**Product brief: CNC turret punch press**

**Who needs it and why**
- Sheet-metal job shops that cut holes and outlines in short runs. They want to change from one part to the next without resetting tools by hand.

**What it must do**
- Punch mild steel up to 6 mm thick, including a 25 mm round hole in 6 mm plate (shear strength 345 N/mm²).
- Work a full 2500 x 1000 mm sheet, repositioned at most once. Sheets weigh up to 79 kg.
- Hold at least 20 tools and bring any of them into use within 2 s.
- Cut shaped holes at any programmed angle.
- Nibble at 250 strokes a minute.
- Move the sheet at 45 m/min along each axis.
- Place holes within ±0.2 mm.
- Last 100 million full-force strokes.

**What it must fit**
- Thick-turret tools that customers own, 209 mm long:
  - size A: guide 31.75, die 25.4
  - size C: guide 88.9, die 88.9
  - size D: guide 125.4, die 125.4
  - all dies 30.2 high
- Works supply: 400 V three-phase, fused at 40 A; air at 5.5 bar through G1/2.

**Size and place**
- At most 4.3 m long, 2.7 m wide and 2.5 m high, without the operator's console and the sheet.
- At most 13.5 t, lifted in one piece.
- Sheet height between 850 and 1050 mm, for loading by hand.
- Indoors, on a workshop floor that may be uneven.

**Safety**
- No stroke with an access door open.
- A stop button wherever the operator loads or programs.

**Volume**
- 60 machines a year.

**Design reasoning**

**1. What the cuts ask of the press**

A 25 mm hole in 6 mm plate needs π × 25 × 6 × 345 = 163 kN. I rate the press at 196 kN, which leaves a fifth for worn tools.

The stroke is the sum of four distances: 7 mm from striker to tool, 1 mm that the punch tip stands back in its guide, 22 mm between die and upper turret, and 2 mm into the die. That makes 32 mm, so the eccentric's throw is 16 mm.

**2. Turrets ahead of the ram, carriage behind it**

The stations lie on one circle of 430 mm radius, so the ram can stay fixed. The turrets stand in the nose, and their rim reaches only 520 − 430 = 90 mm behind the punch. The clamps' tall rear part starts 102 mm behind the sheet's edge, and so stays clear of that rim.

With the turrets behind the ram, the rim would reach 950 mm back. The clamps would stop 860 mm farther off, and the throat would have to be as much deeper, 2460 mm in place of 1600. A C-frame's opening grows with about the cube of that depth, so it would be some (2460 / 1600)³ = 3.6 times as large.

**3. A C-frame sized for stiffness**

The sheet needs an open throat, 1600 mm deep behind the punch. Two S355 side plates, 70 mm thick and 400 mm apart, are tied by welded plates. At the root of the lower limb, the side plates alone see 196 kN × 1600 mm / (140 × 675² / 6) = 30 N/mm². That is far below the plate's yield strength, but fatigue at the welds and throat corners over 100 million strokes still has to be worked out. Deflection is the other concern.

Plates of 100 mm would open less, but add about 2.5 t (2 × 5.3 m² × 0.03 m × 7850 kg/m³). That takes 11.8 t to 14.3 t, over the limit.

**4. A flywheel, because the supply is small**

Full force on 6 mm plate asks an estimated 3.6 kN m at the eccentric, friction included. A motor driving it directly would have to give 3.6 × 29.7 rad/s = 107 kW for a moment. A 40 A supply gives 28 kVA.

- A flywheel stores about 5 kJ, and a hit takes roughly 196 kN × 6 mm / 2 = 0.6 kJ.
- At 250 hits a minute that averages 2.5 kW, so a 5.5 kW motor is enough.
- Belts from 125 to 640 mm give 1450 × 125 / 640 = 283 strokes a minute.
- An air clutch of 5.6 kN m couples the flywheel. A spring-applied brake stops the shaft, also when air fails.

**5. The blow must not pass through the turret bearings**

At 430 mm radius, 196 kN would load the lower spindle with 84 kN m. A ductile-iron anvil therefore stands under the working station. A ground shim leaves 0.1 mm, so the turret turns freely and bears on the anvil under the blow.

**6. Chains turn the turrets, pins place them**

One servo drives both turrets through an upright shaft and two chains. Chain slack would spoil the match of punch and die, so a tapered pin locks each turret in a hardened bush at every station. The bush seats and stations of each turret are bored in one set-up, and a mandrel in the upper one sets the die holders bolted to the lower.

**7. Tools that turn**

Of the 22 stations, two hold size D tools in geared sleeves. A motor at each station would need wires into a moving turret. Instead, two motors on the frame, one above and one below, are brought into mesh by air slides at the ram. Sprung balls hold the sleeves at zero while the turrets travel.

**8. Moving and gripping the sheet**

- Both axes use ball screws of 32 mm lead. 843 mm/s needs 1581 rpm, within the motors' 2000. A 10 mm lead would need 4500 rpm even for 45 m/min.
- Travel is 1000 mm front to back and 1284 mm sideways.
- Two air clamps grip at the height of the die tops. Each swings up in its holder to ride over dies and table parts.
- For a long sheet, two hold-downs press it onto small anvils while the clamps move along.

**9. Making it, at 60 a year**

- *Frame:* flame-cut plate, welded and stress-relieved, then machined as one piece so that turret seats and rail beds agree.
- *Turrets, saddle, pitman, anvil:* ductile-iron castings. Pitman and anvil have 1.5° of draft for the pattern; the saddle is poured round a foam one and needs none.
- *Eccentric shaft, ram, pins:* turned steel, hardened and ground where they run.
- *Clamp bodies and holders:* lost-wax castings in alloy steel, milled on the guiding faces.
- *Covers, doors, cabinet:* 2 mm sheet, laser cut and folded, with no press tools.
- *Bought:* bearings, rails, ball screws, chains, clutch, brake, motors, cylinders, round tools and electrics.

**10. Order of assembly**

1. Weld, relieve, machine and paint the frame.
2. Fit the rails, saddle, index drives and hold-downs.
3. Fit the anvil, ram guide, ram and pitman. Pass the eccentric shaft through, then add bearings, brake, flywheel, clutch, main motor and belts.
4. Slide in each turret, complete with its spindle, from the nose. Align, dowel and bolt it, then grind the anvil shim to the measured gap.
5. Fit locking pins, dies, turret drive and chains.
6. Lay the lines of the bed. Add cover frames and tables, then the beam with slide and clamps.
7. Fit the cabinet and lay the other lines. Hang the doors, fit the roof and connect the console.

**11. Check against the brief**

| Target | Verdict |
|---|---|
| 25 mm hole in 6 mm | Met: 163 of 196 kN |
| 2500 x 1000 sheet, one repositioning | Missed at the clamps: the travels cover 2 × 1284 mm by 1000 mm, but the two ranges overlap by only 68 mm, so four short places along the clamped edge stay out of reach. Two more repositionings, one for each pair of places, would reach them; with a single one, only a much longer sideways travel would. I need your answer before the beam is built: may such sheets be repositioned three times, or may the places stay uncut? |
| 79 kg sheet | To be tested at full acceleration |
| 20 tools | Met: 22 |
| Tool change in 2 s | To be tested: half a turn 1.0 s, run-up and braking 0.4 s, pins 0.2 s, plus valve delays |
| Any angle | Met: two stations |
| 250 strokes a minute | Met by the press: 283, or about 266 if hits slow the flywheel 6%; feed between strokes to be tested |
| 45 m/min | Met by the drives: 50.6 |
| ±0.2 mm | To be tested |
| 100 million strokes | To be tested: main bearings reach (425 / 98)^(10/3) = 133 million; bushes and the frame's welds are unproven |
| Customers' tools | Met in diameters, length and die height for A, C and D; the fit of keys and pins is to be tested |
| 40 A, 5.5 bar | To be tested: about 27 A expected; air parts are chosen for 5.5 bar, and the inlet is G1/2 |
| 4.3 x 2.7 x 2.5 m | Met: 3.9 x 2.41 x 2.2, over the stop button and the slide at its far end |
| 13.5 t, one lift | Met in weight: 11.8 t, on two bars through the side plates, with the turret doors open and the rear panels off; the bars' bending, with slings outside the covers, is yet to be calculated |
| Sheet height | Met: 935 mm |
| Uneven floor | Met: six levelling bolts |
| Doors | Met for new strokes: all seven machine cover doors are interlocked; the electrical cabinet's door, which leads to no moving machinery, is not. Open for a stroke under way, which can run on after a door opens: the doors need locks that hold until the shaft stops, and the model has none |
| Stop buttons | Met for sheets and programs, on the carriage's end box and the console; met for tools by one on the hood beside each turret door, since the end box moves with the carriage and lies across the machine from the far door |

**Trade-offs and open points**

- The throat opens by an estimated 1.1 mm at full force. The C-shape costs this, and its effect on tool wear must be tested.
- The wrist bush carries 196 kN / (55 × 46 mm) = 77 N/mm², the hardest-worked sliding bearing. It depends on its oil, and the load is high for tin bronze: the bush's maker must confirm it for the full life, or pin and bush must be made larger.
- Each clamp has 0.05 mm of side play per face in its holder, which adds to hole error.
- The dies have 0.4 mm clearance, for 2 mm sheet. Thick plate needs other dies.
- The 38.1 and 63.5 mm tools are special to this machine.
- A 2500 mm sheet reaches about 1.3 m past the side table when its end is at the punch. That floor must be kept clear. Before release, a safety scanner on each side must watch it and stop the machine before anyone reaches the sheet, and the console, which stands there too, must move outside the watched area, together with the start button on the carriage's end box. The stopping time has to be measured first: it sets how wide that area is, and so where the console can stand.

The model doesn't have these changes yet: it still lacks the safety scanners and the door locks, still has the console and the start button in their old places, and still has the sideways travel that leaves the four places along the clamped edge out of reach.

design.py (build123d, millimetres) builds the pieces and their assembly, and ends with product, the parts list, where each made piece names the folder of its shop programs. Its other words: bodies: what moves as one, the first standing still; joins: how the copies of a body hold; joints: a tree, each at 0 in the pose drawn; stops: copies that meet at the end of a range; loops: pins that close a linkage; couples: gears, screws, belts and cables; followers: pushed along until they touch; springs: their two ends; order: each copy with the way it comes from, and how far; show: about six seconds of the product at work; yearly: how many are made in a year; spec: the ratings, loads, sizes and flows of such a product; drives: what moves each axis; tools: tool points with their payload; harnesses: wires and cables with their ends, holds and runs, cut to length; tolerances: datums, sizes and fits that matter, by piece. Part 1 of 14:

FILE: design.py
"""CNC turret punch press: 196 kN, 22 stations, rear-address C-frame, flywheel drive.

x runs from the nose to the cabinet and is the machine's Y axis; y is its X axis; the operator stands at -y.
Each piece is listed with its material and places by made(), bought() or screws(), beside its function.
"""
import math
from functools import cache
from typing import NamedTuple

from build123d import *


# ---- Main sizes
LENGTH, WIDTH, HEIGHT = 3890, 2360, 2200
HALF = 580  # half the width over the covers
PASS_Z, TABLE_Z = 935, 930  # top of the dies and balls; top of the table plates
TURRET_X, TRACK_R = 730, 430  # turret axis; circle of the stations
PUNCH_X = TURRET_X + TRACK_R
Y_AT = 675
NEAR, FAR = SIDES = (-1, 1)
TIGHT = 0.03  # interference of bearing seats
PIN_FIT = 0.02  # interference or play of pins
DRAFT = 1.5  # sand castings
ROOT_R = 2  # milled corners that carry the blow
SHEET = 2  # all covers; the inside bend radius is the same

# ---- Frame: plate sizes and outline
WEB_IN, WEB_OUT = 200, 270  # faces of the side plates
FRAME_X0, FRAME_X1, FRAME_Z0, FRAME_Z1 = 300, 3800, 25, 2050
LIMB_Z, BED_Z, SOFFIT_Z, THROAT_X = 700, 740, 1160, 2760
SEAT_Z, HEAD_Z, DECK_T = 560, 1380, 60  # the plates that carry the two turrets
DECK_X0, DECK_X1 = 360, 1320
SEAT_STOCK, WELD_LAND = 5, 25  # a plate stands proud of its machined seats, and stays so beside the welds
LIFTING_HOLES, LIFTING_D = ((660, 1730), (2760, 1920)), 90  # for two bars of 80, ahead of and behind the belt guard
OIL_WAY_X, OIL_WAY_Z, OIL_WAY_D, PITMAN_TIE_Z, HAND_HOLE = 1560, 1910, 70, 1900, (2900, 3080, 760, 1060)
BED_X0, BED_X1, BED_HALF = 1312, 2700, 400
THROAT_X0, THROAT_X1 = 2720, 2780
MOTOR_WINDOW = (1880, 2280, 1398, 1790)
SILL_W, SILL_H, SILL_WALL = 100, 160, 8
FOOT_XS, FOOT_L, FOOT_Y, FOOT_Z0, FOOT_Z1 = (570, 2135, 3495), 295, 540, 27, 62
GUSSET_T, GUSSET_PITCH, LEVEL_X, LEVEL_Y, PAD = 25, 190, 107.5, 490, 150

# ---- Press drive
CRANK_Z, THROW, PITMAN_L = 1750, 16, 200
ECCENTRIC_D, PITMAN_W, WRIST_D, TONGUE_W, RAM_D = 150, 110, 55, 56, 110
WRIST_Z, STRIKER_THREAD, NOSE_D = CRANK_Z + THROW - PITMAN_L, (36, 2), 33  # the thread ends in a plain nose for a set screw
THROW_PLAY, WRIST_PLAY, RAM_PLAY = 0.23, 0.13, 0.14  # each bush closes by about 0.06 when it is pressed in
MAIN_BEARING_Y, MAIN_BEARING = 110, (100, 180, 46)
# Both outer rings slide into their cartridges. A circlip locates the near one; the far one floats, clear of its shoulder.
RING_PLAY, BEARING_FLOAT, CIRCLIP_W, CIRCLIP_T, CIRCLIP_GROOVE = 0.03, 2, 6, 2.5, (183, 2.65)
CARTRIDGE_D, CARTRIDGE_FLANGE, CARTRIDGE_SPOT, CARTRIDGE_SEAT, CARTRIDGE_Y = 230, 300, 310, WEB_OUT - 2, 290
BIG_END_D, OIL_HOLE = 240, 6
GUIDE_DROP, GUIDE_FLANGE_D, GUIDE_FLANGE_T, GUIDE_SEAT_D = 180, 230, 25, 160
FORK_ROOT, CHEEK_ROOT, TONGUE_ROOT = 75, 34, 60  # from the wrist pin
FLYWHEEL_D, FLYWHEEL_Y0, FLYWHEEL_Y1, FLYWHEEL_BEARING = 640, 300, 410, (90, 160, 30)
CLUTCH_Y, CLUTCH_L, CLUTCH_POCKET, BRAKE_BORE = 390, 80, 470, 80
CLUTCH_SIZES, BRAKE_SIZES = (385, 352, 320, 284), (300, 266, 236, 200)  # flange, screw circle, body, discs
SPLINES, SPLINE_ROOT, SPLINE_D, SPLINE_W, SPLINE_L, SPLINE_NECK = 10, 72, 82, 12, 52, 71  # ISO 14; the flanks bear 60 N/mm2 at 3600 N m
PULLEY_D, BELT_YS, BELT_CENTRES = 125, (340, 355, 370), 939  # SPA 3150
MOTOR_Z, MOTOR_Y, MOTOR_H = 1560, 320, 132
BELT_SLOPE = math.degrees(math.asin((CRANK_Z - MOTOR_Z) / BELT_CENTRES))
MOTOR_X = PUNCH_X + BELT_CENTRES * math.cos(math.radians(BELT_SLOPE))

# ---- Turrets and tools
TURRET_GAP, UPPER_T, UPPER_R, LOWER_T, LOWER_R = 22, 100, 520, 80, 505
DIE_H, DIE_STAND, HOLDER_H, HOLDER_R0, HOLDER_R1 = 30.2, 68, 58.5, 368, 515  # a lifted die passes between holder and upper turret
UPPER_Z0 = PASS_Z + TURRET_GAP
UPPER_Z1, LOWER_Z1 = UPPER_Z0 + UPPER_T, PASS_Z - DIE_STAND
LOWER_Z0 = LOWER_Z1 - LOWER_T
HUB_D, TURRET_BEARING, BEARING_ZS = 264, (100, 180, 37), (77, 203)  # the outer rings' shoulders, from the frame
HALF_TURN = {"D": (0,), "C": (26, 150), "A": (50, 70, 90, 110), "B": (60, 80, 100, 120)}  # degrees from the ram


class Tool(NamedTuple):
    tip: float
    body: float
    guide: float
    die: float
    stem: float
    pitch: float
    spring: float
    head: float
    collar: float  # it rests on the lifter spring, in a counterbore of this size


class Lifter(NamedTuple):
    wire: float
    coils: float  # active
    free: float


# Dies A, C and D have the thick-turret sizes. The 38.1 tools of the B stations and the 63.5 ones in C are this machine's own.
TOOLS = {"A": Tool(12.7, 20, 31.75, 25.4, 12, 1.75, 25, 28, 45), "B": Tool(38.1, 42, 54, 57.15, 20, 2.5, 40, 46, 71),
         "C": Tool(50.8, 72, 88.9, 88.9, 24, 3, 50, 58, 112), "D": Tool(88.9, 100, 125.4, 125.4, 36, 2, 63, 70, 148)}
# Each lifter spring is preloaded between its tool's collar and a seat that the guide's key holds on. The seat stands in the turret, so the key is the tool's top stop.
# Fitted they push 60, 111, 217 and 360 N, under tools that weigh 10, 28, 77 and 150 N.
LIFTERS = {"A": Lifter(3, 5, 92), "B": Lifter(4.5, 4, 97), "C": Lifter(7, 3, 97), "D": Lifter(8, 2.5, 125)}
LIFTER_FLOOR, LIFTER_SEAT_T, LIFTER_NECK = 67, 3, 15
LARGE_C_TIP, INDEX_PUNCH = 63.5, (80, 30)  # the second is the rectangle that the two indexing stations carry
KEY_D, KEY_L = 8, 20  # a pin through the guide keys punch, guide and sleeve together
KEY_Z, LIFTER_Z0, RETAINER_L, RETAINER_T = LIFTER_FLOOR - KEY_D / 2, LIFTER_FLOOR + LIFTER_SEAT_T, 40, 8
KEY_OUT, DIE_PIN_D, DIE_PIN_L, DIE_PIN_DROP, DIE_SCREW_DROP = 2.5, 5, 12, 20, 23  # every guide has a key and every die a pin, toward the turret's axis
DIE_FLAT, DIE_FLAT_Z, DIE_LAND, RELIEF_R, DIE_CLEARANCE = 1.5, 12, 5, 1, 0.4  # the clearance is for 2 mm sheet
DIE_PLAY, GUIDE_PLAY, STRIPPER_PLAY, STRIPPER_T, POINT_Z0, POINT_Z1 = 0.02, 0.05, 0.5, 6, 1, 22
GUIDE_L, LIFTER_Z1, SPRING_Z0, SPRING_Z1, NOSE_Z, STEM_Z, TOOL_L = 143, 137, 139, 183, 194, 201, 209  # above the stripper's face; thick-turret tools are set to this length
STRIPPING_FREE, STRIPPING_PRELOAD = 76, 6  # the die spring of an indexing tool, ISO 10243; it stands in a pocket of the retainer
STRIPPING_Z0 = SPRING_Z1 - STRIPPING_FREE + STRIPPING_PRELOAD
STRIKER_Z, STRIKER_H = UPPER_Z0 + TOOL_L + 7, 30
BUSH_R, BUSH_D, BUSH_L, BUSH_MOUTH, DOWEL_D, WHEEL_BORE = 290, 36, 25, 24, 20, 200
SHOT_D, SHOT_TIP, SHOT_NOSE, SHOT_GUIDE_L, SHOT_SEAT_D, TAPER = 30, 20, 21, 90, 90, 1 / 5
MODULE, BACKLASH, SLEEVE_TEETH, PINION_TEETH, GEAR_W, INDEX_LIFT = 3, 0.06, 57, 19, 14, 20
INDEX_R = TRACK_R + MODULE * (SLEEVE_TEETH + PINION_TEETH) / 2
PUNCH_SLEEVE_D, DIE_SLEEVE_D, DIE_SLEEVE_HEAD, KEEPER_Y, DETENT_DROP, DETENT_DEPTH, GREASE_DROP = 156, 120, 152, 100, 50, 4.5, 35
DETENT_TURN, DETENT_PILOT, PLUNGER_D, PLUNGER_L, PLUNGER_BALL = -45, 4, 16, 24, 10  # the plungers lie aslant, where the turrets' rims are thick
POINT_DEPTH, POINT_CUTS = 3.4, [((25.5, 0), (33, side * 2.4)) for side in SIDES]  # two vee cuts through each gap point the ends of a pinion's teeth
ZERO_MARK_R, ZERO_MARK_D, ZERO_MARK_DEPTH, ZERO_THREAD = 80.5, 6, 5, (5, 0.5)
CHAIN_P, CHAIN_ROLLER, CHAIN_LINKS, WHEEL_TEETH, SPROCKET_TEETH, CHAIN_Z, TOOTH_W = 25.4, 15.88, 226, 45, 15, 50, 16  # 16B-1
CHAIN_C = 2486.25
SHAFT_X, SHAFT_D = TURRET_X + CHAIN_C, 40
SHELF_ZS, SHELF_T, SHELF_HOLE, REDUCER_Z, REDUCTION = (670, 1235), 25, 60, 1545, 20
DRIVE_PLATE_W, TAKE_UP, CHAIN_REST_X, CHAIN_REST_H = 250, 25, 2065, 34
TAKE_UP_SLOT = (-14, -9, 8.5), (4 + TAKE_UP, -9, 8.5), (4 + TAKE_UP, 9, 8.5), (-14, 9, 8.5)
AIR_STROKE, AIR_SEATED = 25, 23  # shot pins and hold-downs seat before their pistons do

# ---- Carriage, measured from the gauge line
GAUGE_X = PUNCH_X + Y_AT
BEAM_X0, BEAM_X1, BEAM_Z0, BEAM_Z1, BEAM_Y0, BEAM_Y1 = 270, 430, 950, 1126, -1060, WIDTH / 2
BEAM_WEB, BEAM_FLANGE, BOX_Y = 16, 12, -1160
SLIDE_X0, SLIDE_X1, SLIDE_Y0, SLIDE_Y1, SLOT_X, SLOT_Z = 200, 230, -960, 40, 182, 1024
SLIDE_GUARD_TOP_X, SLIDE_GUARD_X, SLIDE_GUARD_KNEE_Z = 178, 172, 1086
SLIDE_GUARD_Z0, SCALE_Z = 1053, 1068  # the guard and its scale end above the clamps' cylinders
SCALE_L, SCALE_W, SCALE_T, TICK_PITCH, TICK_DEPTH = 990, 26, 1, 10, 0.3
CLAMP_YS, JAW_PIVOT, JAW_TAIL, CLAMP_STROKE = (-680, -200), (45, 9), (135, 30), 15
SIDE_TABLE_X0, SIDE_TABLE_SEAM, SIDE_TABLE_X1, SIDE_TABLE_Y, SIDE_TABLE_T = -963, -53, 235, 590, 10
GIRDER_X0, GIRDER_X1, GIRDER_Y0, GIRDER_Y1, GIRDER_Z0, GIRDER_WALL = -830, 255, 592, 652, 780, 4
DATUM_X, DATUM_Y, DATUM_D, DATUM_GUARD_W, DATUM_GUARD_Z0 = -135, -1120, 20, 325, 766
SADDLE_X0, SADDLE_X1, SADDLE_Z1, RISER_Y = 215, 520, 850, 790
LEAD, THREAD_L, SUPPORT_PILOT = 32, 1400, 63  # both ball screws
Y_RAIL_X, Y_RAIL_L, Y_RAIL_Y, Y_SCREW_Z, Y_BLOCK_XS = 2025, 1350, 280, 800, (271, 464)
X_RAIL_Y, X_RAIL_L, X_RAIL_ZS, X_BLOCK_YS = 60, 1840, (976, 1094), (-670, -250)
X_SCREW_X, X_SCREW_Z, X_SHOULDER_Y, X_NUT_Y, NUT_L, NUT_HALF = 355, 1038, 760, -435, 56, (46, 37)
BUFFER_H, BUFFER_STROKE = 38, 12  # the travel ends where the buffers are touched, and the carriage is free for their stroke beyond
Y_BUFFER_D, X_BUFFER_THREAD, X_BUFFER_BACK, X_BUFFER_NOSE = 63, (20, 1.5), 55, 10  # the X buffer's body, behind and ahead of its wall's face
FIXED_SEAT, FREE_SEAT = 32, THREAD_L + 9.5  # faces that carry a screw's supports, behind and beyond its shoulder
Y_SHOULDER_X = THROAT_X1 - FIXED_SEAT
Y_RANGE = [Y_SHOULDER_X - FREE_SEAT + BUFFER_H - GAUGE_X - SADDLE_X0, THROAT_X0 - BUFFER_H - GAUGE_X - SADDLE_X1]
X_RANGE = [X_SHOULDER_Y - FREE_SEAT + BUFFER_H - X_NUT_Y + NUT_L, X_SHOULDER_Y + FIXED_SEAT - 25 - BUFFER_H - X_NUT_Y]

# ---- Fixed tables
TABLE_T, TABLE_HALF, TABLE_X0, TABLE_SEAM, TABLE_X1, NOSE_TABLE_X1 = 20, 585, 985, 2004, 2636, 512
BALL_PITCH, BALL_CUP, BALL_RECESS, BEARER_Y, ROLLER_XS, ROLLER_Z = 120, 18, 23, 370, (1250, 1485, 1720, 2415), 749

# ---- Covers
SKIRT_Z, SKIRT_X1, SKIRT_STEP_Z, MID_SKIRT_Z, KICK = 185, 1000, 865, 738, ((65, 385), (112, 189))
HOOD_X1, HOOD_Z0, HOOD_KNEE_Z, HOOD_BROW_X, EAVE_Z, CORNER_R = 495, 982, 1520, 305, 2075, 12
WINDOW_Z0, WINDOW_Z1, HOOD_WINDOW_X, DOOR_WINDOW_X, PANE_T, SHIELD_T = 1017, 1450, 445, 985, 3, 6
LINTEL_Z, NOTCH_X, SEAM = 1146, 1185, 4
DOOR_XS = (499, 1334, 1967, 2596)  # left edges: turret door, two service doors, rear panel
SERVICE_W, LOW_DOOR_X0, CABINET_X0 = 627, 2664, 3132
ACCESS = (497, 972, 205, 780)
RAIL_COVER_Z0, RAIL_COVER_Z1 = 782, 862
ROOF_X0, ROOF_XS, ROOF_HALF, ROOF_Z0 = 390, (500, 2245), 490, 2077
TUBE, TUBE_WALL, RETURN, DEEP_RETURN = 40, 3, 26, 65  # cover frames and folded edges
GROMMET_HOLE, GROMMET_BORE, DEVICE_HOLE, TIE_HOLE, TIE_PITCH = 16, 9, 22.3, 4.5, 12  # a cable tie passes through two holes, or one and round an edge
LOOP_D, CONDUIT_D, CLAMP_CONDUIT_D = 35, 23, 14  # outside of the conduits to carriage, console and clamps
TUBE_Y, VENT_D, SENSOR_THREAD = HALF - 30 - TUBE / 2, 4, (18, 1)
HINGE_IN, HINGE_DEEP, HINGE_ZS, LOW_HINGE_ZS, CABINET_HINGE_ZS = 10, 8, (1290, 1931), (330, 999), (420, 1156, 1892)
CABINET_Y, CABINET_Z0, CABINET_DOOR_X1, CABINET_DOOR_Z0 = -665, 205, 3763, 238

# ---- Console, from the front right corner of its desk
CONSOLE_AT, CONSOLE_TURN, CONSOLE_W, CONSOLE_D, CONSOLE_H = (1436, -2275), -3, 680, 790, 1350
DESK_FRONT, DESK_BACK, CONSOLE_BROW, APRON_Z, PEDESTAL_X, PLINTH = (0, 858), (300, 910), 467, 818, 390, 20

# ---- Materials and finishes
ALUMINIUM, AL_SHEET, GALVANISED = "aluminium 6061-T6", "aluminium 5052-H32", "galvanised steel DX51D"
S235, S355, DC01, C45 = "mild steel S235", "structural steel S355", "steel DC01", "steel C45"
ALLOY, CASE, D2 = "alloy steel 42CrMo4", "case-hardening steel 16MnCr5", "tool steel D2"
IRON, DUCTILE, BRONZE = "cast iron GJL-300", "ductile iron GJS-600", "bronze CuSn12"
CREAM, RED, GREY, DARK, TINT = "#dedbcb paint", "#9c1c16 paint", "#55585e paint", "#26282b paint", "#2c3035 plastic"
STEEL, GROUND, BLACK = "steel", "ground steel", "blackened steel"

# thread: pitch, clearance hole, socket head's diameter, key
THREADS = {3: (0.5, 3.4, 5.5, 2.5), 4: (0.7, 4.5, 7, 3), 5: (0.8, 5.5, 8.5, 4), 6: (1, 6.6, 10, 5), 8: (1.25, 9, 13, 6),
           10: (1.5, 11, 16, 8), 12: (1.75, 13.5, 18, 10), 16: (2, 17.5, 24, 14), 20: (2.5, 22, 30, 17)}
BUTTON_HEADS = {3: (5.7, 1.65), 4: (7.6, 2.2), 5: (9.5, 2.75), 6: (10.5, 3.3), 8: (14, 4.4)}
G18, G12 = (9.73, 0.907), (20.96, 1.814)  # pipe threads G1/8 and G1/2: diameter, pitch
CAP, BUTTON, SUNK, GRUB = "ISO4762", "ISO7380", "ISO10642", "ISO4026"


# ======== Features
ADD, CUT, HERE = Mode.ADD, Mode.SUBTRACT, Location()
WAYS = {"+x": Vector(1, 0, 0), "-x": Vector(-1, 0, 0), "+y": Vector(0, 1, 0), "-y": Vector(0, -1, 0), "+z": Vector(0, 0, 1), "-z": Vector(0, 0, -1)}
TURNS = {"+x": (0, 90, 0), "-x": (0, -90, 0), "+y": (-90, 0, 0), "-y": (90, 0, 0), "+z": (0, 0, 0), "-z": (180, 0, 0)}
OUT, IN = {NEAR: "-y", FAR: "+y"}, {NEAR: "+y", FAR: "-y"}


def at(x=0, y=0, z=0, way="+z", turn=0):
    """A place whose z axis points that way."""
    return Location((x, y, z), TURNS[way]) * Location((0, 0, 0), (0, 0, turn))


def polar(r, angle):
    return r * math.cos(math.radians(angle)), r * math.sin(math.radians(angle))


def ring(d, count, z=0, way="+z", start=45):
    return [at(*polar(d / 2, start + 360 * k / count), z, way) for k in range(count)]


def grid(w, h, z=0, way="+z"):
    return [at(i * w / 2, j * h / 2, z, way) for i in SIDES for j in SIDES]


def oblong(u0, u1, v0, v1, r=0):
    return [(u0, v0, r), (u1, v0, r), (u1, v1, r), (u0, v1, r)]


def section(axis, level):
    """The plane across an axis; its coordinates are (y, z), (x, z) or (x, y)."""
    return {"x": Plane.YZ.offset(level), "y": Plane.XZ.offset(-level), "z": Plane.XY.offset(level)}[axis]


def profile(plane, corners):
    """A sketch through corners (u, v) or (u, v, radius)."""
    with BuildSketch(plane) as sketch:
        Polygon(*[c[:2] for c in corners], align=None)
        for u, v, r in [c for c in corners if len(c) == 3 and c[2]]:
            fillet(sketch.vertices().sort_by_distance((u, v, 0))[0], r)
    return sketch.sketch


def slab(plane, corners, depth, mode=ADD):
    add(extrude(profile(plane, corners), abs(depth), dir=plane.z_dir * math.copysign(1, depth), mode=Mode.PRIVATE), mode=mode)


def prism(axis, corners, a, b, mode=ADD):
    slab(section(axis, a), corners, (a - b) if axis == "y" else (b - a), mode)


def drafted(plane, corners, depth):
    """A cast wall that leans in from the plane."""
    add(extrude(profile(plane, corners), depth, dir=plane.z_dir, taper=DRAFT, mode=Mode.PRIVATE))


def block(x0, x1, y0, y1, z0, z1, mode=ADD):
    with Locations(((x0 + x1) / 2, (y0 + y1) / 2, (z0 + z1) / 2)):
        Box(abs(x1 - x0), abs(y1 - y0), abs(z1 - z0), mode=mode)


def spun(points, places=(HERE,), mode=ADD):
    """A half section of (diameter, z), revolved about z at each place."""
    solid = revolve(profile(Plane.XZ, [(d / 2, *rest) for d, *rest in points]), Axis.Z, mode=Mode.PRIVATE)
    with Locations(*places):
        add(solid, mode=mode)


def turned(z, *steps, places=(HERE,), lead=0, root=0, mode=ADD):
    """From z upward by steps of (diameter, up to z); lead chamfers both ends, and root rounds the foot of each shoulder."""
    points = []
    for d, top in steps:
        points += [(d, z), (d, top)]
        z = top
    for k in range(1, len(points) - 1, 2):
        if 0 < 2 * root < abs(points[k][0] - points[k + 1][0]):
            foot = k if points[k][0] < points[k + 1][0] else k + 1
            points[foot] += (root,)
    (d0, z0), (d1, z1) = points[0], points[-1]
    if lead:
        less = 2 * lead if mode == ADD else -2 * lead
        points = [(d0 - less, z0), (d0, z0 + lead), *points[1:-1], (d1, z1 - lead), (d1 - less, z1)]
    spun([(0, z0), *points, (0, z1)], places, mode)


def bored(z, *steps, places=(HERE,), lead=0):
    turned(z, *steps, places=places, lead=lead, mode=CUT)


def oil_port(place, depth):
    """G1/8 on a spot face, and the oil hole behind it."""
    bored(-depth, (OIL_HOLE, -10), (G18[0], 0), (16, 6), places=[place])


def eye_threads(places):
    """M16 for lifting eyes."""
    bored(-32, (16, 0), places=places)


def t_section(middle, top):
    """T-slot 12."""
    half = [(6, top), (6, top - 12), (10, top - 12), (10, top - 20.5)]
    return [(middle + u, z) for u, z in half] + [(middle - u, z) for u, z in half[::-1]]


def t_slot(axis, middle, top, a, b):
    prism(axis, t_section(middle, top), a, b, CUT)


def hexagon(flats):
    return [polar(flats / math.sqrt(3), 60 * k) for k in range(6)]


def tube(axis, u0, u1, v0, v1, wall, a, b):
    prism(axis, oblong(u0, u1, v0, v1, 2 * wall), a, b)
    prism(axis, oblong(u0 + wall, u1 - wall, v0 + wall, v1 - wall, wall), a, b, CUT)


def left_of(a, b):
    return Vector(a[1] - b[1], b[0] - a[0]).normalized()


def strip(path, t=SHEET):
    """The section of a folded sheet whose metal lies left of the path; a third number is an inside radius."""
    face, back = [], []
    for k, p in enumerate(path):
        n0 = left_of(path[k - 1], p) if k else left_of(p, path[1])
        n1 = left_of(p, path[k + 1]) if k < len(path) - 1 else n0
        mitre, bend, r = (n0 + n1) * (t / (1 + n0.dot(n1))), n0.cross(n1).Z, p[2] if len(p) == 3 else t
        radii = (0, 0) if abs(bend) < 1e-6 else (r + t, r) if bend > 0 else (r, r + t)
        face.append((p[0], p[1], radii[0]))
        back.append((p[0] + mitre.X, p[1] + mitre.Y, radii[1]))
    return face + back[::-1]


def folded(axis, path, a, b, t=SHEET, side=1):
    """A sheet folded along an axis; side -1 mirrors its section."""
    prism(axis, [(side * u, v, r) for u, v, r in strip(path, t)], a, b)


def tray(plane, inward, corners, flanges, angle=90):
    """A sheet with its outer face on the plane; corners run anticlockwise, and each edge has a flange of that outside length, or 0."""
    back = 2 * SHEET * math.tan(math.radians(angle / 2))
    normals = [left_of(a, b) for a, b in zip(corners, corners[1:] + corners[:1])]
    flat = []
    for k, c in enumerate(corners):
        n0, n1, s0, s1 = normals[k - 1], normals[k], back * bool(flanges[k - 1]), back * bool(flanges[k])
        cross = n0.cross(n1).Z
        flat.append((c[0] + (s0 * n1.Y - s1 * n0.Y) / cross, c[1] + (s1 * n0.X - s0 * n1.X) / cross))
    slab(plane, flat, inward * SHEET)
    for a, b, n, length in zip(flat, flat[1:] + flat[:1], normals, flanges):
        if length:
            start, end = plane.from_local_coords(a), plane.from_local_coords(b)
            out = -(plane.x_dir * n.X + plane.y_dir * n.Y)
            across = Plane(start, x_dir=out, z_dir=out.cross(plane.z_dir * inward))
            u, v = polar(length, angle)
            slab(across, strip([(-0.01, 0), (back, 0), (back + u, v)]), (end - start).dot(across.z_dir))


def gear(teeth, z0, z1, start=0):
    """Involute teeth, 20 degrees, with a tooth at the angle start."""
    pitch = MODULE * teeth / 2
    base, root, tip = pitch * math.cos(math.radians(20)), pitch - 1.25 * MODULE, pitch + MODULE

    def involute(r):
        a = math.acos(min(base / r, 1))
        return math.tan(a) - a

    def half_gap(r):
        return math.degrees((math.pi * MODULE / 2 + BACKLASH) / 2 / pitch + involute(r) - involute(pitch))

    foot = max(base, root + 0.5)
    radii = [root, *[foot + (tip + 0.5 - foot) * (k / 6) ** 2 for k in range(7)]]
    rise, fall = [[polar(r, side * half_gap(r)) for r in radii] for side in SIDES]
    with BuildSketch(Plane.XY.offset(z0), mode=Mode.PRIVATE) as gap:
        with BuildLine():
            Spline(*rise[1:])
            Line(rise[-1], fall[-1])
            Spline(*fall[1:])
            Polyline(fall[1], fall[0], rise[0], rise[1])
        make_face()
    cutter = extrude(gap.sketch, z1 - z0, dir=(0, 0, 1), mode=Mode.PRIVATE)
    turned(z0, (2 * tip, z1), lead=1)
    with PolarLocations(0, teeth, start + 180 / teeth):
        add(cutter, mode=CUT)


# ======== The parts list
PIECES, PLACES, LOCAL, NUMBERS, SCREWS, BODIES = {}, {}, {}, {}, {}, {"frame": []}


def listed(name, entry, places, on, body, piece=None):
    """One copy at each of places on each of the units in on; body is one name, or one for each unit. Sets of one article share a piece."""
    piece = piece or name
    NUMBERS[name] = piece, 1 + sum(len(PLACES[other]) for other, (same, _) in NUMBERS.items() if same == piece)
    PIECES[piece], LOCAL[name], PLACES[name] = entry, list(places), [unit * place for unit in on for place in places]
    for k in range(len(on)):
        BODIES.setdefault(body if isinstance(body, str) else body[k], []).extend(copies(name, k))


def copies(name, unit=None):
    (piece, start), each = NUMBERS[name], len(LOCAL[name])
    return [f"{piece}-{start + k}" for k in range(len(PLACES[name])) if unit is None or k // each == unit]


def made(name, material, finish, places=(HERE,), on=(HERE,), body="frame", piece=None, **more):
    listed(name, {"folder": (piece or name).lower().replace(" ", "_").replace("-", "_"), "material": material, "finish": finish, **more}, places, on, body, piece)


def bought(name, what, finish, grams, places=(HERE,), on=(HERE,), body="frame", material="steel", piece=None, **more):
    listed(name, {"bought": what, "material": material, "finish": finish, "grams": grams, **more}, places, on, body, piece)


def in_place(name):
    """Inside this, sizes are those of the piece's unit, and the piece keeps its own origin."""
    return Locations(LOCAL[name][0].inverse())


class Screws(NamedTuple):
    kind: str
    d: int
    length: float
    grip: float  # from the head's seat to the tapped piece
    places: list


def screws(name, kind, d, length, grip, places, on=(HERE,), body="frame", piece=None):
    listed(name, {"bought": f"{kind} M{d}x{length}"}, places, on, body, piece)
    SCREWS[name] = Screws(kind, d, length, grip, list(places))


def spots(name, on):
    return [unit * place for unit in on for place in SCREWS[name].places]


def clear(name, on=(HERE,), sink=0):
    """Clearance holes for these screws, counterbored by sink or countersunk."""
    s = SCREWS[name]
    _, hole, head, _ = THREADS[s.d]
    if s.kind == SUNK:
        spun([(0, -s.grip), (hole, -s.grip), (hole, (hole - 2.24 * s.d) / 2), (2.24 * s.d, 0), (0, 0)], spots(name, on), CUT)
    else:
        bored(-s.grip, (hole, 0), *([(head + 2, sink)] if sink else []), places=spots(name, on))


def tap(name, on=(HERE,), past=2):
    """Tapped holes for these screws, so many pitches past their tips."""
    s = SCREWS[name]
    bored(-s.length - past * THREADS[s.d][0], (s.d, -s.grip), places=spots(name, on))


def thread(male, d, pitch, z0, z1, place=HERE):
    ends = [[round(v, 3) for v in (place * Pos(0, 0, z)).position] for z in (z0, z1)]
    return {"male": male, "d": d, "pitch": pitch, "from": ends[0], "to": ends[1]}


def tapped(name, on=(HERE,)):
    """The threads that a bought unit offers these screws."""
    s = SCREWS[name]
    return [thread(False, s.d, THREADS[s.d][0], -s.grip, -s.length - 1, place) for place in spots(name, on)]


@cache
def screw(kind, d, length):
    _, _, head, key = THREADS[d]
    with BuildPart() as p:
        if kind == CAP:
            top = d
            turned(-length, (d, 0), (head, top), lead=0.08 * d)
        elif kind == BUTTON:
            head, top = BUTTON_HEADS[d]
            spun([(0, -length), (d, -length), (d, 0), (head, 0), (head, 0.15 * top), (0.9 * head, 0.4 * top), (0.72 * d, top), (0, top)])
        elif kind == SUNK:
            top = 0
            spun([(0, -length), (d, -length), (d, -0.62 * d), (2.24 * d, 0), (0, 0)])
        else:
            top = 0
            turned(-length, (d, 0), lead=0.6)
        prism("z", hexagon(key if kind == CAP else 0.6 * d), top - 0.4 * d, top, CUT)
    return p.part


# ======== Bought units that several modules use
class Flanged(NamedTuple):
    square: float
    circle: float
    hole: float
    spigot: float
    spigot_h: float
    flange: float
    shaft: float
    reach: float
    length: float


SERVO_400, SERVO_1500, SERVO_3000 = Flanged(60, 70, 5.5, 50, 3, 7.5, 14, 30, 100), Flanged(130, 145, 9, 110, 6, 12, 22, 55, 156), Flanged(130, 145, 9, 110, 6, 12, 24, 65, 208)
SERVO_180 = Flanged(180, 200, 13.5, 114.3, 3.2, 18, 35, 79, 235)
GEARBOX_60, GEARBOX_142 = Flanged(60, 70, 5.5, 50, 7, 6, 16, 37, 98), Flanged(142, 165, 11, 130, 15, 12, 40, 97, 207)
CYLINDER_50, FITTING_L = "compact air cylinder 50 x 25, inside thread M10, push-in fittings 6, two reed switches with leads and M8 plugs", 14


def sockets(d, length, *places):
    """Round sockets or push-in fittings, with their mouths at those places."""
    turned(-length - 1, (d, 0), places=places, lead=0.4)
    bored(-3, (0.7 * d, 0), places=places)


def recess(w, h, *places):
    """The mouths of flat sockets."""
    with Locations(*places):
        block(-w / 2, w / 2, -h / 2, h / 2, -3, 0, CUT)


def servo_sockets(u):
    """For power and encoder."""
    return [at(0, u.square / 2 + 14, z, "+y") for z in (-0.4 * u.length, 0.35 * u.square - u.length)]


def cylinder_ports(side, stroke, reeds=2):
    """The mouths of both hose fittings, and the outlets of the reed switches beside them."""
    return ([at(0, -side / 2 - FITTING_L, z, "-y") for z in (-8, -37 - stroke)],
            [at(x * side, -side / 2 - 6, z, "-y") for x, z in ((0.27, -18), (-0.27, -27 - stroke))[2 - reeds:]])


SHOT_PORTS, CLAMP_PORTS, DATUM_PORTS = cylinder_ports(65.5, AIR_STROKE), cylinder_ports(65.5, CLAMP_STROKE, 1), cylinder_ports(47, AIR_STROKE, 1)


def gland(d, bore, barb=0, stem=9):
    """A cable gland whose stem of d points to -z; a barb holds it in a sheet."""
    with BuildPart() as p:
        turned(-stem, (d, 0.7 * d), lead=1)
        for z0, z1 in ((0, 5), (9, 0.6 * d)):
            prism("z", hexagon(d + 6), z0, z1)
        if barb:
            spun([(d - 2, 2 - stem), (d + barb, -SHEET), (d - 2, -SHEET)])
        bored(-stem, (bore, 0.7 * d))
    return p.part


def flanged_case(u, length):
    block(-u.square / 2, u.square / 2, -u.square / 2, u.square / 2, -length, 0)
    turned(0, (u.spigot, u.spigot_h))
    bored(-u.flange, (u.hole, 0), places=ring(u.circle, 4))


def servo_case(u):
    cap = 0.35 * u.square
    with BuildPart() as p:
        flanged_case(u, u.length - 0.6 * cap)
        with PolarLocations(0, 4):  # room for the screws
            corner = u.circle / math.sqrt(8) - u.hole
            block(corner, u.square, corner, u.square, -u.length, -u.flange, CUT)
        block(-cap, cap, -cap, cap, -u.length, 0.6 * cap - u.length)  # encoder
        for d, socket in zip((23, 23) if u.square > 60 else (17, 12), servo_sockets(u)):
            sockets(d, 14, socket)
        bored(-0.6 * u.length - 0.1, (u.shaft + 0.1, u.spigot_h))
    return p.part


def servo_shaft(u):
    with BuildPart() as p:
        turned(-0.6 * u.length, (u.shaft, u.reach), lead=0.5)
    return p.part


def gearbox_case(u, motor):
    with BuildPart() as p:
        flanged_case(u, u.length)
        with PolarLocations(0, 4):  # room for the screws
            corner = u.circle / math.sqrt(8) - u.hole
            block(corner, u.square, corner, u.square, -0.7 * u.length, -u.flange, CUT)
        block(-motor.square / 2, motor.square / 2, -motor.square / 2, motor.square / 2, -u.length, 25 - u.length)  # the motor's plate
        bored(-u.length, (motor.spigot, motor.spigot_h + 1 - u.length), (2 * motor.shaft + 0.1, motor.reach + 4.1 - u.length), (u.shaft + 0.1, u.spigot_h))
    return p.part


def gearbox_shaft(u, motor, key=0):
    with BuildPart() as p:
        turned(motor.reach + 4.5 - u.length, (u.shaft, u.reach), lead=0.5)
        if key:
            block(-key / 2, key / 2, 0, u.shaft / 2 + 0.4 * key, 0.4 * u.reach, u.reach - 2)
    return p.part


def gearbox_hub(u, motor):
    with BuildPart() as p:
        turned(motor.spigot_h + 2 - u.length, (2 * motor.shaft, motor.reach + 4 - u.length))
        bored(-u.length, (motor.shaft, motor.reach + 1 - u.length))
    return p.part


def coupling(d, length, hub, bore0, bore1):
    with BuildPart() as p:
        turned(0, (d, hub), (0.85 * d, length - hub), (d, length))
        bored(0, (bore0, hub), (0.75 * d, length - hub), (bore1, length))
    return p.part


def sleeve(bore, outside, length, lead=0):
    with BuildPart() as p:
        turned(0, (outside, length), lead=lead)
        bored(0, (bore, length), lead=lead)
    return p.part


def oiled_bush(bore, outside, length, groove_z, *ways):
    """A bush with a ring groove, and an oil hole to each of those sides."""
    with BuildPart() as p:
        add(sleeve(bore, outside, length, 1))
        bored(groove_z - 4, (bore + 3, groove_z + 4))
        bored(0, (OIL_HOLE, outside), places=[at(z=groove_z, way=way) for way in ways])
    return p.part


def lock_nut(d, outside, width):
    with BuildPart() as p:
        add(sleeve(d, outside, width, 1))
        with PolarLocations(outside / 2, 4):
            block(-4, 4, -5, 5, 0, width, CUT)
    return p.part


def cylinder_body(bore, side, holes, hole, rod, stroke, reeds=2):
    """ISO 21287; the front face lies on z = 0."""
    with BuildPart() as p:
        prism("z", oblong(-side / 2, side / 2, -side / 2, side / 2, 6), -45 - stroke, 0)
        bored(-30 - stroke, (bore, -15), (rod + 0.1, 0))
        bored(-45 - stroke, (1.65 * hole, -38 - stroke), (hole, -7), (1.65 * hole, 0), places=grid(holes, holes))
        fittings, switches = cylinder_ports(side, stroke, reeds)
        sockets(12, FITTING_L, *fittings)  # in ports G1/8
        sockets(8, 6, *switches)
    return p.part


def cylinder_rod(bore, rod, tapping, stroke):
    with BuildPart() as p:
        turned(-30 - stroke, (bore - 0.1, -15 - stroke), (rod, 8))
        bored(-8, (tapping, 8))
    return p.part


# Panel devices for the 22.3 hole: the head goes in from the front, its contact block screws on behind.
BARREL, BARREL_NUT, CONTACT_DEEP = [thread(True, 22, 1.5, 0, -20)], [thread(False, 22, 1.5, 0, -8)], 46
PUSH_BUTTON, SELECTOR = "push button 22 mm with screw-on contact block, 1 NO, 24 V", "selector switch 22 mm with screw-on contact block, 1 NO, 24 V"
STOP_BUTTON = "emergency stop 22 mm, mushroom 40, with screw-on contact block, 2 NC, 24 V"


def device_holes(places):
    bored(-12, (DEVICE_HOLE, 1), places=places)


def contact_block():
    with BuildPart() as p:
        turned(-22, (29, 0))
        bored(-21, (23, -8), (22, 0))
        block(-15, 15, -19, 19, -CONTACT_DEEP, -22)
    return p.part


def push_in_grommet(bore, hole):
    """Pushed in from outside, cone first; for a sheet that lies on z = 0."""
    with BuildPart() as p:
        spun([(bore, -4), (hole - 2, -4), (hole + 1.5, 0), (hole, 0), (hole, SHEET), (hole + 5, SHEET), (hole + 5, SHEET + 2.5, 1.5), (bore, SHEET + 2.5)])
    return p.part


def buffer(d, stud):
    with BuildPart() as p:
        turned(-1.5 * stud, (stud, 0), (d, BUFFER_H), lead=0.5)
    return p.part


# ======== Press drive. Pieces on the eccentric shaft have z along it, toward the far side, or toward the near side for those at its near end.
CRANK = [at(PUNCH_X, 0, CRANK_Z, "+y")]
CRANK_ENDS = [at(PUNCH_X, 0, CRANK_Z, OUT[side]) for side in SIDES]
CLUTCH, BRAKE = CRANK_ENDS[1] * at(z=CLUTCH_Y), CRANK_ENDS[0] * at(z=CARTRIDGE_Y, turn=180)
RAM, MOTOR = [at(PUNCH_X)], [at(MOTOR_X, MOTOR_Y, MOTOR_Z, "+y", 180)]
MAIN_BEARING_END = MAIN_BEARING_Y + MAIN_BEARING[2]
MAIN_SEATS = [CRANK_ENDS[0], CRANK_ENDS[1] * at(z=-BEARING_FLOAT)]
SHAFT_END, BRAKE_END = CLUTCH_Y + CLUTCH_L, -CARTRIDGE_Y - CLUTCH_L
SPLINE_Y0, AIR_HOLE_Y = CLUTCH_Y + 6, SHAFT_END - 12
SPLINE_Y1 = SPLINE_Y0 + SPLINE_L
FLYWHEEL_JOURNAL, FLYWHEEL_SHOULDER, ABUTMENT_D = FLYWHEEL_BEARING[0] + TIGHT / 2, FLYWHEEL_Y0 - 6, 104

screws("Cartridge screw", CAP, 12, 30, CARTRIDGE_Y - 13 - CARTRIDGE_SEAT, ring(266, 6, CARTRIDGE_Y - 13, start=30), CRANK_ENDS, piece="Cap screw M12x30")
screws("Clutch screw", CAP, 16, 40, 16, ring(CLUTCH_SIZES[1], 6, 16, start=0), [CLUTCH], "flywheel", piece="Cap screw M16x40")
screws("Brake screw", CAP, 12, 30, 16, ring(BRAKE_SIZES[1], 6, 16, start=0), [BRAKE], piece="Cap screw M12x30")
screws("Ram guide screw", CAP, 12, 50, GUIDE_FLANGE_T, ring(196, 4, HEAD_Z + DECK_T + GUIDE_FLANGE_T), RAM, piece="Cap screw M12x50")
screws("Main motor screw", CAP, 10, 35, 16, [at(x, 16 - MOTOR_H, z, "+y") for x in (-108, 108) for z in (-89, -229)], MOTOR, piece="Cap screw M10x35")  # IEC 132S feet
screws("Wrist set screw", GRUB, 10, 20, -10, [at(WRIST_D / 2 + 18, 42, WRIST_Z, "+x")], RAM, "pitman")
screws("Striker set screw", GRUB, 8, 16, -4, [at(0, -NOSE_D / 2 - 16, STRIKER_Z + STRIKER_H + 33, "-y")], RAM, "ram", piece="Set screw")

made("Eccentric shaft", ALLOY, GROUND, on=CRANK, body="crank", threads=[
    *[thread(True, 100, 2, MAIN_BEARING_END + 3, MAIN_BEARING_END + 24, CRANK[0].inverse() * seat) for seat in MAIN_SEATS],
    thread(True, 70, 2, SHAFT_END + 4, SHAFT_END + 20), thread(False, *G12, SHAFT_END + 20, SHAFT_END + 4)])
BRAKE_KEYWAY, KEYWAY_FLOOR = oblong(-11, 11, BRAKE_END + 5, BRAKE_END + 75, 10.9), BRAKE_BORE / 2 - 9  # for a key 22 x 14


def spline_gaps():
    """The section of each gap between two straight-sided splines."""
    flank = [Vector(math.sqrt(d ** 2 - SPLINE_W ** 2) / 2, SPLINE_W / 2) for d in (SPLINE_ROOT, SPLINE_D + 4)]
    gap = flank + [Vector(p.X, -p.Y).rotate(Axis.Z, 360 / SPLINES) for p in flank[::-1]]
    return [[tuple(p.rotate(Axis.Z, 360 * k / SPLINES))[:2] for p in gap] for k in range(SPLINES)]


def shaft_journals():
    seat, nut = MAIN_BEARING_END - 2, MAIN_BEARING_END + 24
    far_shoulder, far_seat, far_nut = [y - BEARING_FLOAT for y in (MAIN_BEARING_Y, seat, nut)]
    with BuildPart() as p:
        turned(BRAKE_END - 32, (15, BRAKE_END), (BRAKE_BORE, -CARTRIDGE_Y), (96, -nut), (100, -seat - 5), (97, -seat), (100 + TIGHT, -MAIN_BEARING_Y), (116, far_shoulder),
               (100 + TIGHT, far_seat), (97, far_seat + 5), (100, far_nut), (96, CARTRIDGE_Y), lead=1.5, root=2.1)
        turned(nut, (96, FLYWHEEL_SHOULDER), (FLYWHEEL_JOURNAL, CLUTCH_Y - 10), root=0.8)
        turned(FLYWHEEL_Y0, (FLYWHEEL_JOURNAL, CLUTCH_Y - 1), (SPLINE_NECK, SPLINE_Y0), (SPLINE_D, SPLINE_Y1), (SPLINE_NECK, SHAFT_END - 2), (67, SHAFT_END + 4), (70, SHAFT_END + 20),
               lead=1.5, root=2.1)
    return p.part

def shaft_throw():
    with BuildPart() as p:
        turned(-PITMAN_W / 2 - 2, (ECCENTRIC_D - THROW_PLAY, PITMAN_W / 2 + 2), places=[at(0, -THROW)], lead=0.5)
    return p.part


def make_eccentric_shaft():
    with BuildPart() as p:
        add(shaft_journals())
        add(shaft_throw())
        prism("y", BRAKE_KEYWAY, KEYWAY_FLOOR, BRAKE_BORE, CUT)
        for gap in spline_gaps():
            prism("z", gap, SPLINE_Y0 - 3, SPLINE_Y1 + 3, CUT)
        bored(AIR_HOLE_Y - 8, (10, SHAFT_END + 4), (G12[0], SHAFT_END + 20))  # air to the clutch, whose hub seals on the plain seat beyond the splines
        bored(0, (8, SPLINE_D), places=[at(z=AIR_HOLE_Y, way="-y")])
    return p.part


bought("Shaft key", "parallel key 22 x 14 x 70", STEEL, 160, [at(0, KEYWAY_FLOOR, 40)], [BRAKE], "crank")


def make_shaft_key():
    with BuildPart() as p:
        prism("y", oblong(-11, 11, -35, 35, 10.9), 0, 14)
    return p.part


bought("Main bearing inner ring", "spherical roller bearing 22220, 100 x 180 x 46, 425 kN", GROUND, 2940, [at(z=MAIN_BEARING_Y)], MAIN_SEATS, "crank")
bought("Main bearing outer ring", "spherical roller bearing 22220, 100 x 180 x 46, 425 kN", GROUND, 1960, [at(z=MAIN_BEARING_Y)], MAIN_SEATS)
bought("Main bearing nut", "precision lock nut M100 x 2, 130 x 22, radial screws", BLACK, 880, [at(z=MAIN_BEARING_END)], MAIN_SEATS, "crank", threads=[thread(False, 100, 2, 0, 22)], piece="Bearing nut")
bought("Bearing circlip", f"lugless bore circlip (snap ring) 180, flat wire {CIRCLIP_W} x {CIRCLIP_T}", BLACK, 63, [at(z=MAIN_BEARING_Y - CIRCLIP_T)], MAIN_SEATS[:1], material="spring steel", flexible=True)
bought("Clutch nut", "precision lock nut M70 x 2, 92 x 18, radial screws", BLACK, 370, [at(z=SHAFT_END)], CRANK, "crank", threads=[thread(False, 70, 2, 0, 18)])
UNION, UNION_PORT = "rotary air union G1/2 on ball bearings, side port with push-in fitting 16, 10 bar", at(0, 39, 38, "+y")  # only its hose keeps the housing from turning
bought("Rotary union", UNION, STEEL, 90, [at(z=SHAFT_END + 20)], CRANK, "crank", threads=[thread(True, *G12, 0, -13)])
bought("Rotary union housing", UNION, "brass", 330, [at(z=SHAFT_END + 20)], CRANK, material="brass")


MAIN_BEARING_BORE, MAIN_BEARING_OD, MAIN_BEARING_B = MAIN_BEARING
MAIN_BEARING_R = 2.1  # corner radius, smallest
MAIN_BEARING_ROLLER = 19.2  # roller diameter
MAIN_BEARING_N = 18  # rollers a row


def main_bearing_helper():  # the outer race's radius
    return math.hypot((MAIN_BEARING_BORE + MAIN_BEARING_OD) / 4 + MAIN_BEARING_ROLLER / 2, 0.44 * MAIN_BEARING_B)


def make_main_bearing_outer_ring():
    with BuildPart() as ring:
        Cylinder(MAIN_BEARING_OD / 2, MAIN_BEARING_B, align=(Align.CENTER, Align.CENTER, Align.MIN))
        chamfer(ring.edges(), MAIN_BEARING_R)
        with Locations((0, 0, MAIN_BEARING_B / 2)):
            Sphere(min(main_bearing_helper() + 0.1, MAIN_BEARING_OD / 2 - 0.06 * (MAIN_BEARING_OD - MAIN_BEARING_BORE)), mode=Mode.SUBTRACT)
            Torus(MAIN_BEARING_OD / 2, 0.04 * MAIN_BEARING_B, mode=Mode.SUBTRACT)  # grease groove
    return ring.part


def make_main_bearing_inner_ring():
    mean, race = (MAIN_BEARING_BORE + MAIN_BEARING_OD) / 4, min(main_bearing_helper(), MAIN_BEARING_OD / 2 - 0.06 * (MAIN_BEARING_OD - MAIN_BEARING_BORE) - 0.1)
    with BuildPart() as ring:
        with Locations((0, 0, 0.27 * MAIN_BEARING_B), (0, 0, 0.73 * MAIN_BEARING_B)):
            with PolarLocations(mean, MAIN_BEARING_N):
                Cylinder(MAIN_BEARING_ROLLER / 2, 0.36 * MAIN_BEARING_B)
        with Locations((0, 0, MAIN_BEARING_B / 2)):
            Cylinder(mean + 0.15 * MAIN_BEARING_ROLLER, 0.14 * MAIN_BEARING_B)  # guide ring and cage
            Sphere(race, mode=Mode.INTERSECT)
        Cylinder(mean - 0.4 * MAIN_BEARING_ROLLER, MAIN_BEARING_B, align=(Align.CENTER, Align.CENTER, Align.MIN))
        bored(0, (MAIN_BEARING_BORE, MAIN_BEARING_B), lead=MAIN_BEARING_R)
    return ring.part


def make_bearing_nut():
    return lock_nut(100, 130, 22)


def make_bearing_circlip():
    with BuildPart() as p:
        turned(0, (CIRCLIP_GROOVE[0], CIRCLIP_T))
        bored(0, (CIRCLIP_GROOVE[0] - 2 * CIRCLIP_W, CIRCLIP_T))
        block(0, MAIN_BEARING_OD, -10, 10, 0, CIRCLIP_T, CUT)
    return p.part


def make_clutch_nut():
    return lock_nut(70, 92, 18)


def make_rotary_union():
    with BuildPart() as p:
        turned(-13, (G12[0], 0), (17, 13), (30, 21), (17, 25))
        prism("z", hexagon(24), 0, 8)
        bored(-13, (10, 25))
    return p.part


def make_rotary_union_housing():
    with BuildPart() as p:
        turned(8.5, (38, 52), lead=1)
        bored(8.5, (17.05, 12.95), (30.05, 21.05), (17.05, 25.05), (10, 44))
        sockets(24, 26, UNION_PORT)
    return p.part


made("Bearing cartridge", DUCTILE, BLACK, on=CRANK_ENDS)
CARTRIDGE_ROOM, CARTRIDGE_GAP, CARTRIDGE_WALL, CARTRIDGE_PORT_TURN = 165, 97, 7, 15
CARTRIDGE_PORT = at(turn=CARTRIDGE_PORT_TURN) * at(CARTRIDGE_FLANGE / 2 - 1, 0, CARTRIDGE_Y - 11, "+x")


def make_bearing_cartridge():
    with BuildPart() as p:
        turned(MAIN_BEARING_Y - 12, (CARTRIDGE_D - 0.03, CARTRIDGE_SEAT), (CARTRIDGE_FLANGE, CARTRIDGE_Y), lead=1.5)
        bored(MAIN_BEARING_Y - 12, (MAIN_BEARING_OD + RING_PLAY, MAIN_BEARING_END), (CARTRIDGE_ROOM, CARTRIDGE_Y - CARTRIDGE_WALL), (CARTRIDGE_GAP, CARTRIDGE_Y), lead=1.5)  # the end wall is a gap seal
        bored(MAIN_BEARING_Y - CIRCLIP_GROOVE[1], (CIRCLIP_GROOVE[0], MAIN_BEARING_Y))
        clear("Cartridge screw", sink=13)
        tap("Brake screw", [at(z=CARTRIDGE_Y)], past=5)
        oil_port(CARTRIDGE_PORT, 70)
    return p.part


made("Pitman", DUCTILE, GREY, [at(0, -THROW)], CRANK, "pitman")
made("Pitman bush", BRONZE, "bronze", [at(0, -THROW, -PITMAN_W / 2)], CRANK, "pitman")
made("Wrist pin", CASE, GROUND, [at(0, -PITMAN_W / 2, WRIST_Z, "+y")], RAM, "pitman")
made("Wrist bush", BRONZE, "bronze", [at(0, -TONGUE_W / 2, WRIST_Z, "+y")], RAM, "ram")
PITMAN_PORT, WRIST_FLAT = at(0, 3 - BIG_END_D / 2, way="-y"), (2, PITMAN_W / 2 + 35, PITMAN_W / 2 + 49)  # the flat takes the set screw: depth, from, to


def pitman_casting(stock=0):
    """Parted in the middle of its width."""
    big, small = BIG_END_D / 2, RAM_D / 2
    lean = math.degrees(math.asin((big - small) / PITMAN_L))
    (x0, y0), (x1, y1) = polar(big, lean), polar(small, lean)
    with BuildPart() as p:
        with BuildSketch():
            with BuildLine():
                ThreePointArc((-x0, y0), (0, -big), (x0, y0))
                Line((x0, y0), (x1, PITMAN_L + y1))
                ThreePointArc((x1, PITMAN_L + y1), (0, PITMAN_L + small), (-x1, PITMAN_L + y1))
                Line((-x1, PITMAN_L + y1), (-x0, y0))
            make_face()
        extrude(amount=PITMAN_W / 2 + stock, taper=DRAFT)
        mirror(about=Plane.XY)
    return p.part


def pitman_fork(stock=0):
    """The section of the cored gap; only the cheeks beside the ram are milled."""
    cheek = TONGUE_W / 2 + 0.1 - stock
    half = [(PITMAN_L - FORK_ROOT, 32, 12), (PITMAN_L - CHEEK_ROOT, 32, 3), (PITMAN_L - CHEEK_ROOT, cheek), (PITMAN_L + RAM_D, cheek)]
    return half + [(y, -z, *r) for y, z, *r in half[::-1]]


def make_pitman():
    w = PITMAN_W / 2
    with BuildPart() as p:
        add(pitman_casting())
        prism("x", pitman_fork(), -RAM_D, RAM_D, CUT)
        bored(-w, (ECCENTRIC_D + 20, w), lead=1)
        bored(-w, (WRIST_D, w), places=[at(0, PITMAN_L)])
        bored(0, (10, 48), (12, 70), places=[at(0, PITMAN_L, 42, "+x")])  # set screw M10
        block(-w, w, -BIG_END_D / 2, 2 - BIG_END_D / 2, -w, w, CUT)  # the gate is milled off
        oil_port(PITMAN_PORT, PITMAN_L + BIG_END_D / 2)  # the oil runs on through the fork's root and drips into the ram's cup
    return p.part


def make_pitman_bush():
    return oiled_bush(ECCENTRIC_D, ECCENTRIC_D + 20.09, PITMAN_W, PITMAN_W / 2, "-y", "+y")


def make_wrist_pin():
    with BuildPart() as p:
        turned(0, (WRIST_D - PIN_FIT, PITMAN_W), lead=1.5)
        block(WRIST_D / 2 - WRIST_FLAT[0], WRIST_D, -15, 15, *WRIST_FLAT[1:], CUT)
    return p.part


def make_wrist_bush():
    return oiled_bush(WRIST_D - PIN_FIT + WRIST_PLAY, WRIST_D + 10.06, TONGUE_W, TONGUE_W / 2, "-y")


made("Ram", ALLOY, GROUND, [at(z=STRIKER_Z + STRIKER_H)], RAM, "ram", threads=[thread(False, *STRIKER_THREAD, 0, 36)])
made("Striker", "tool steel S7", GROUND, [at(z=STRIKER_Z)], RAM, "ram", threads=[thread(True, *STRIKER_THREAD, STRIKER_H + 4, STRIKER_H + 28)])
GUIDE_PORT = at(0, 1 - GUIDE_FLANGE_D / 2, GUIDE_FLANGE_T / 2, "-y")
made("Ram guide", IRON, BLACK, [at(z=HEAD_Z + DECK_T)], RAM)
made("Ram bush", BRONZE, "bronze", [at(z=HEAD_Z + DECK_T - GUIDE_DROP)], RAM)


def ram_blank():
    foot, neck, top, (d, _) = STRIKER_Z + STRIKER_H, WRIST_Z - TONGUE_ROOT - 2, WRIST_Z + 50, STRIKER_THREAD
    with BuildPart() as p, in_place("Ram"):
        turned(foot, (RAM_D - RAM_PLAY, neck), lead=1.5)
        spun([(0, neck), (RAM_D - 4, neck), (RAM_D - 4, top - 20), (RAM_D - 44, top), (0, top)])
        spun([(0, foot), (d + 2, foot), (d, foot + 1), (d, foot + 40), (0, foot + 40)], mode=CUT)
    return p.part


def make_ram():
    with BuildPart() as p:
        add(ram_blank())
        with in_place("Ram"):
            for side in SIDES:  # tongue
                prism("x", oblong(side * TONGUE_W / 2, side * RAM_D, WRIST_Z - TONGUE_ROOT, CRANK_Z, ROOT_R), -RAM_D, RAM_D, CUT)
            bored(-TONGUE_W / 2, (WRIST_D + 10, TONGUE_W / 2), places=[at(z=WRIST_Z, way="+y")])
            bored(WRIST_Z, (OIL_HOLE, WRIST_Z + 45), (20, CRANK_Z))  # oil cup
            bored(-20, (8, 4), (10, RAM_D), places=LOCAL["Striker set screw"])
    return p.part


def make_striker():
    with BuildPart() as p:
        turned(0, (70, STRIKER_H), (STRIKER_THREAD[0] - 3, STRIKER_H + 4), (STRIKER_THREAD[0], STRIKER_H + 28), (NOSE_D, STRIKER_H + 39), lead=1.5)
        for side in SIDES:  # spanner flats
            block(-35, 35, side * 32.5, side * 36, 12, STRIKER_H, CUT)
    return p.part


def make_ram_guide():
    with BuildPart() as p:
        turned(-GUIDE_DROP, (GUIDE_SEAT_D - 0.03, 0), (GUIDE_FLANGE_D, GUIDE_FLANGE_T), lead=1.5)
        bored(-GUIDE_DROP, (RAM_D + 15, GUIDE_FLANGE_T), lead=1)
        oil_port(GUIDE_PORT, 60)
        with in_place("Ram guide"):
            clear("Ram guide screw")
    return p.part


def make_ram_bush():
    return oiled_bush(RAM_D, RAM_D + 15.08, GUIDE_DROP + GUIDE_FLANGE_T, GUIDE_DROP + GUIDE_FLANGE_T / 2, "-y")


def belt_grooves(d, zs):
    """SPA: 11 wide at the datum diameter, 38 degrees."""
    slope = math.tan(math.radians(19))
    spun([(d + 2 * h, side * (5.5 + h * slope)) for h, side in ((4, -1), (4, 1), (-11, 1), (-11, -1))], [at(z=z) for z in zs], CUT)


made("Flywheel", IRON, GREY, [at(z=FLYWHEEL_Y0)], CRANK, "flywheel")
FLYWHEEL_RECESS = [(310, 0), (470, 0), (460, 35, 10), (320, 35, 10)]  # as cast, on the inner face
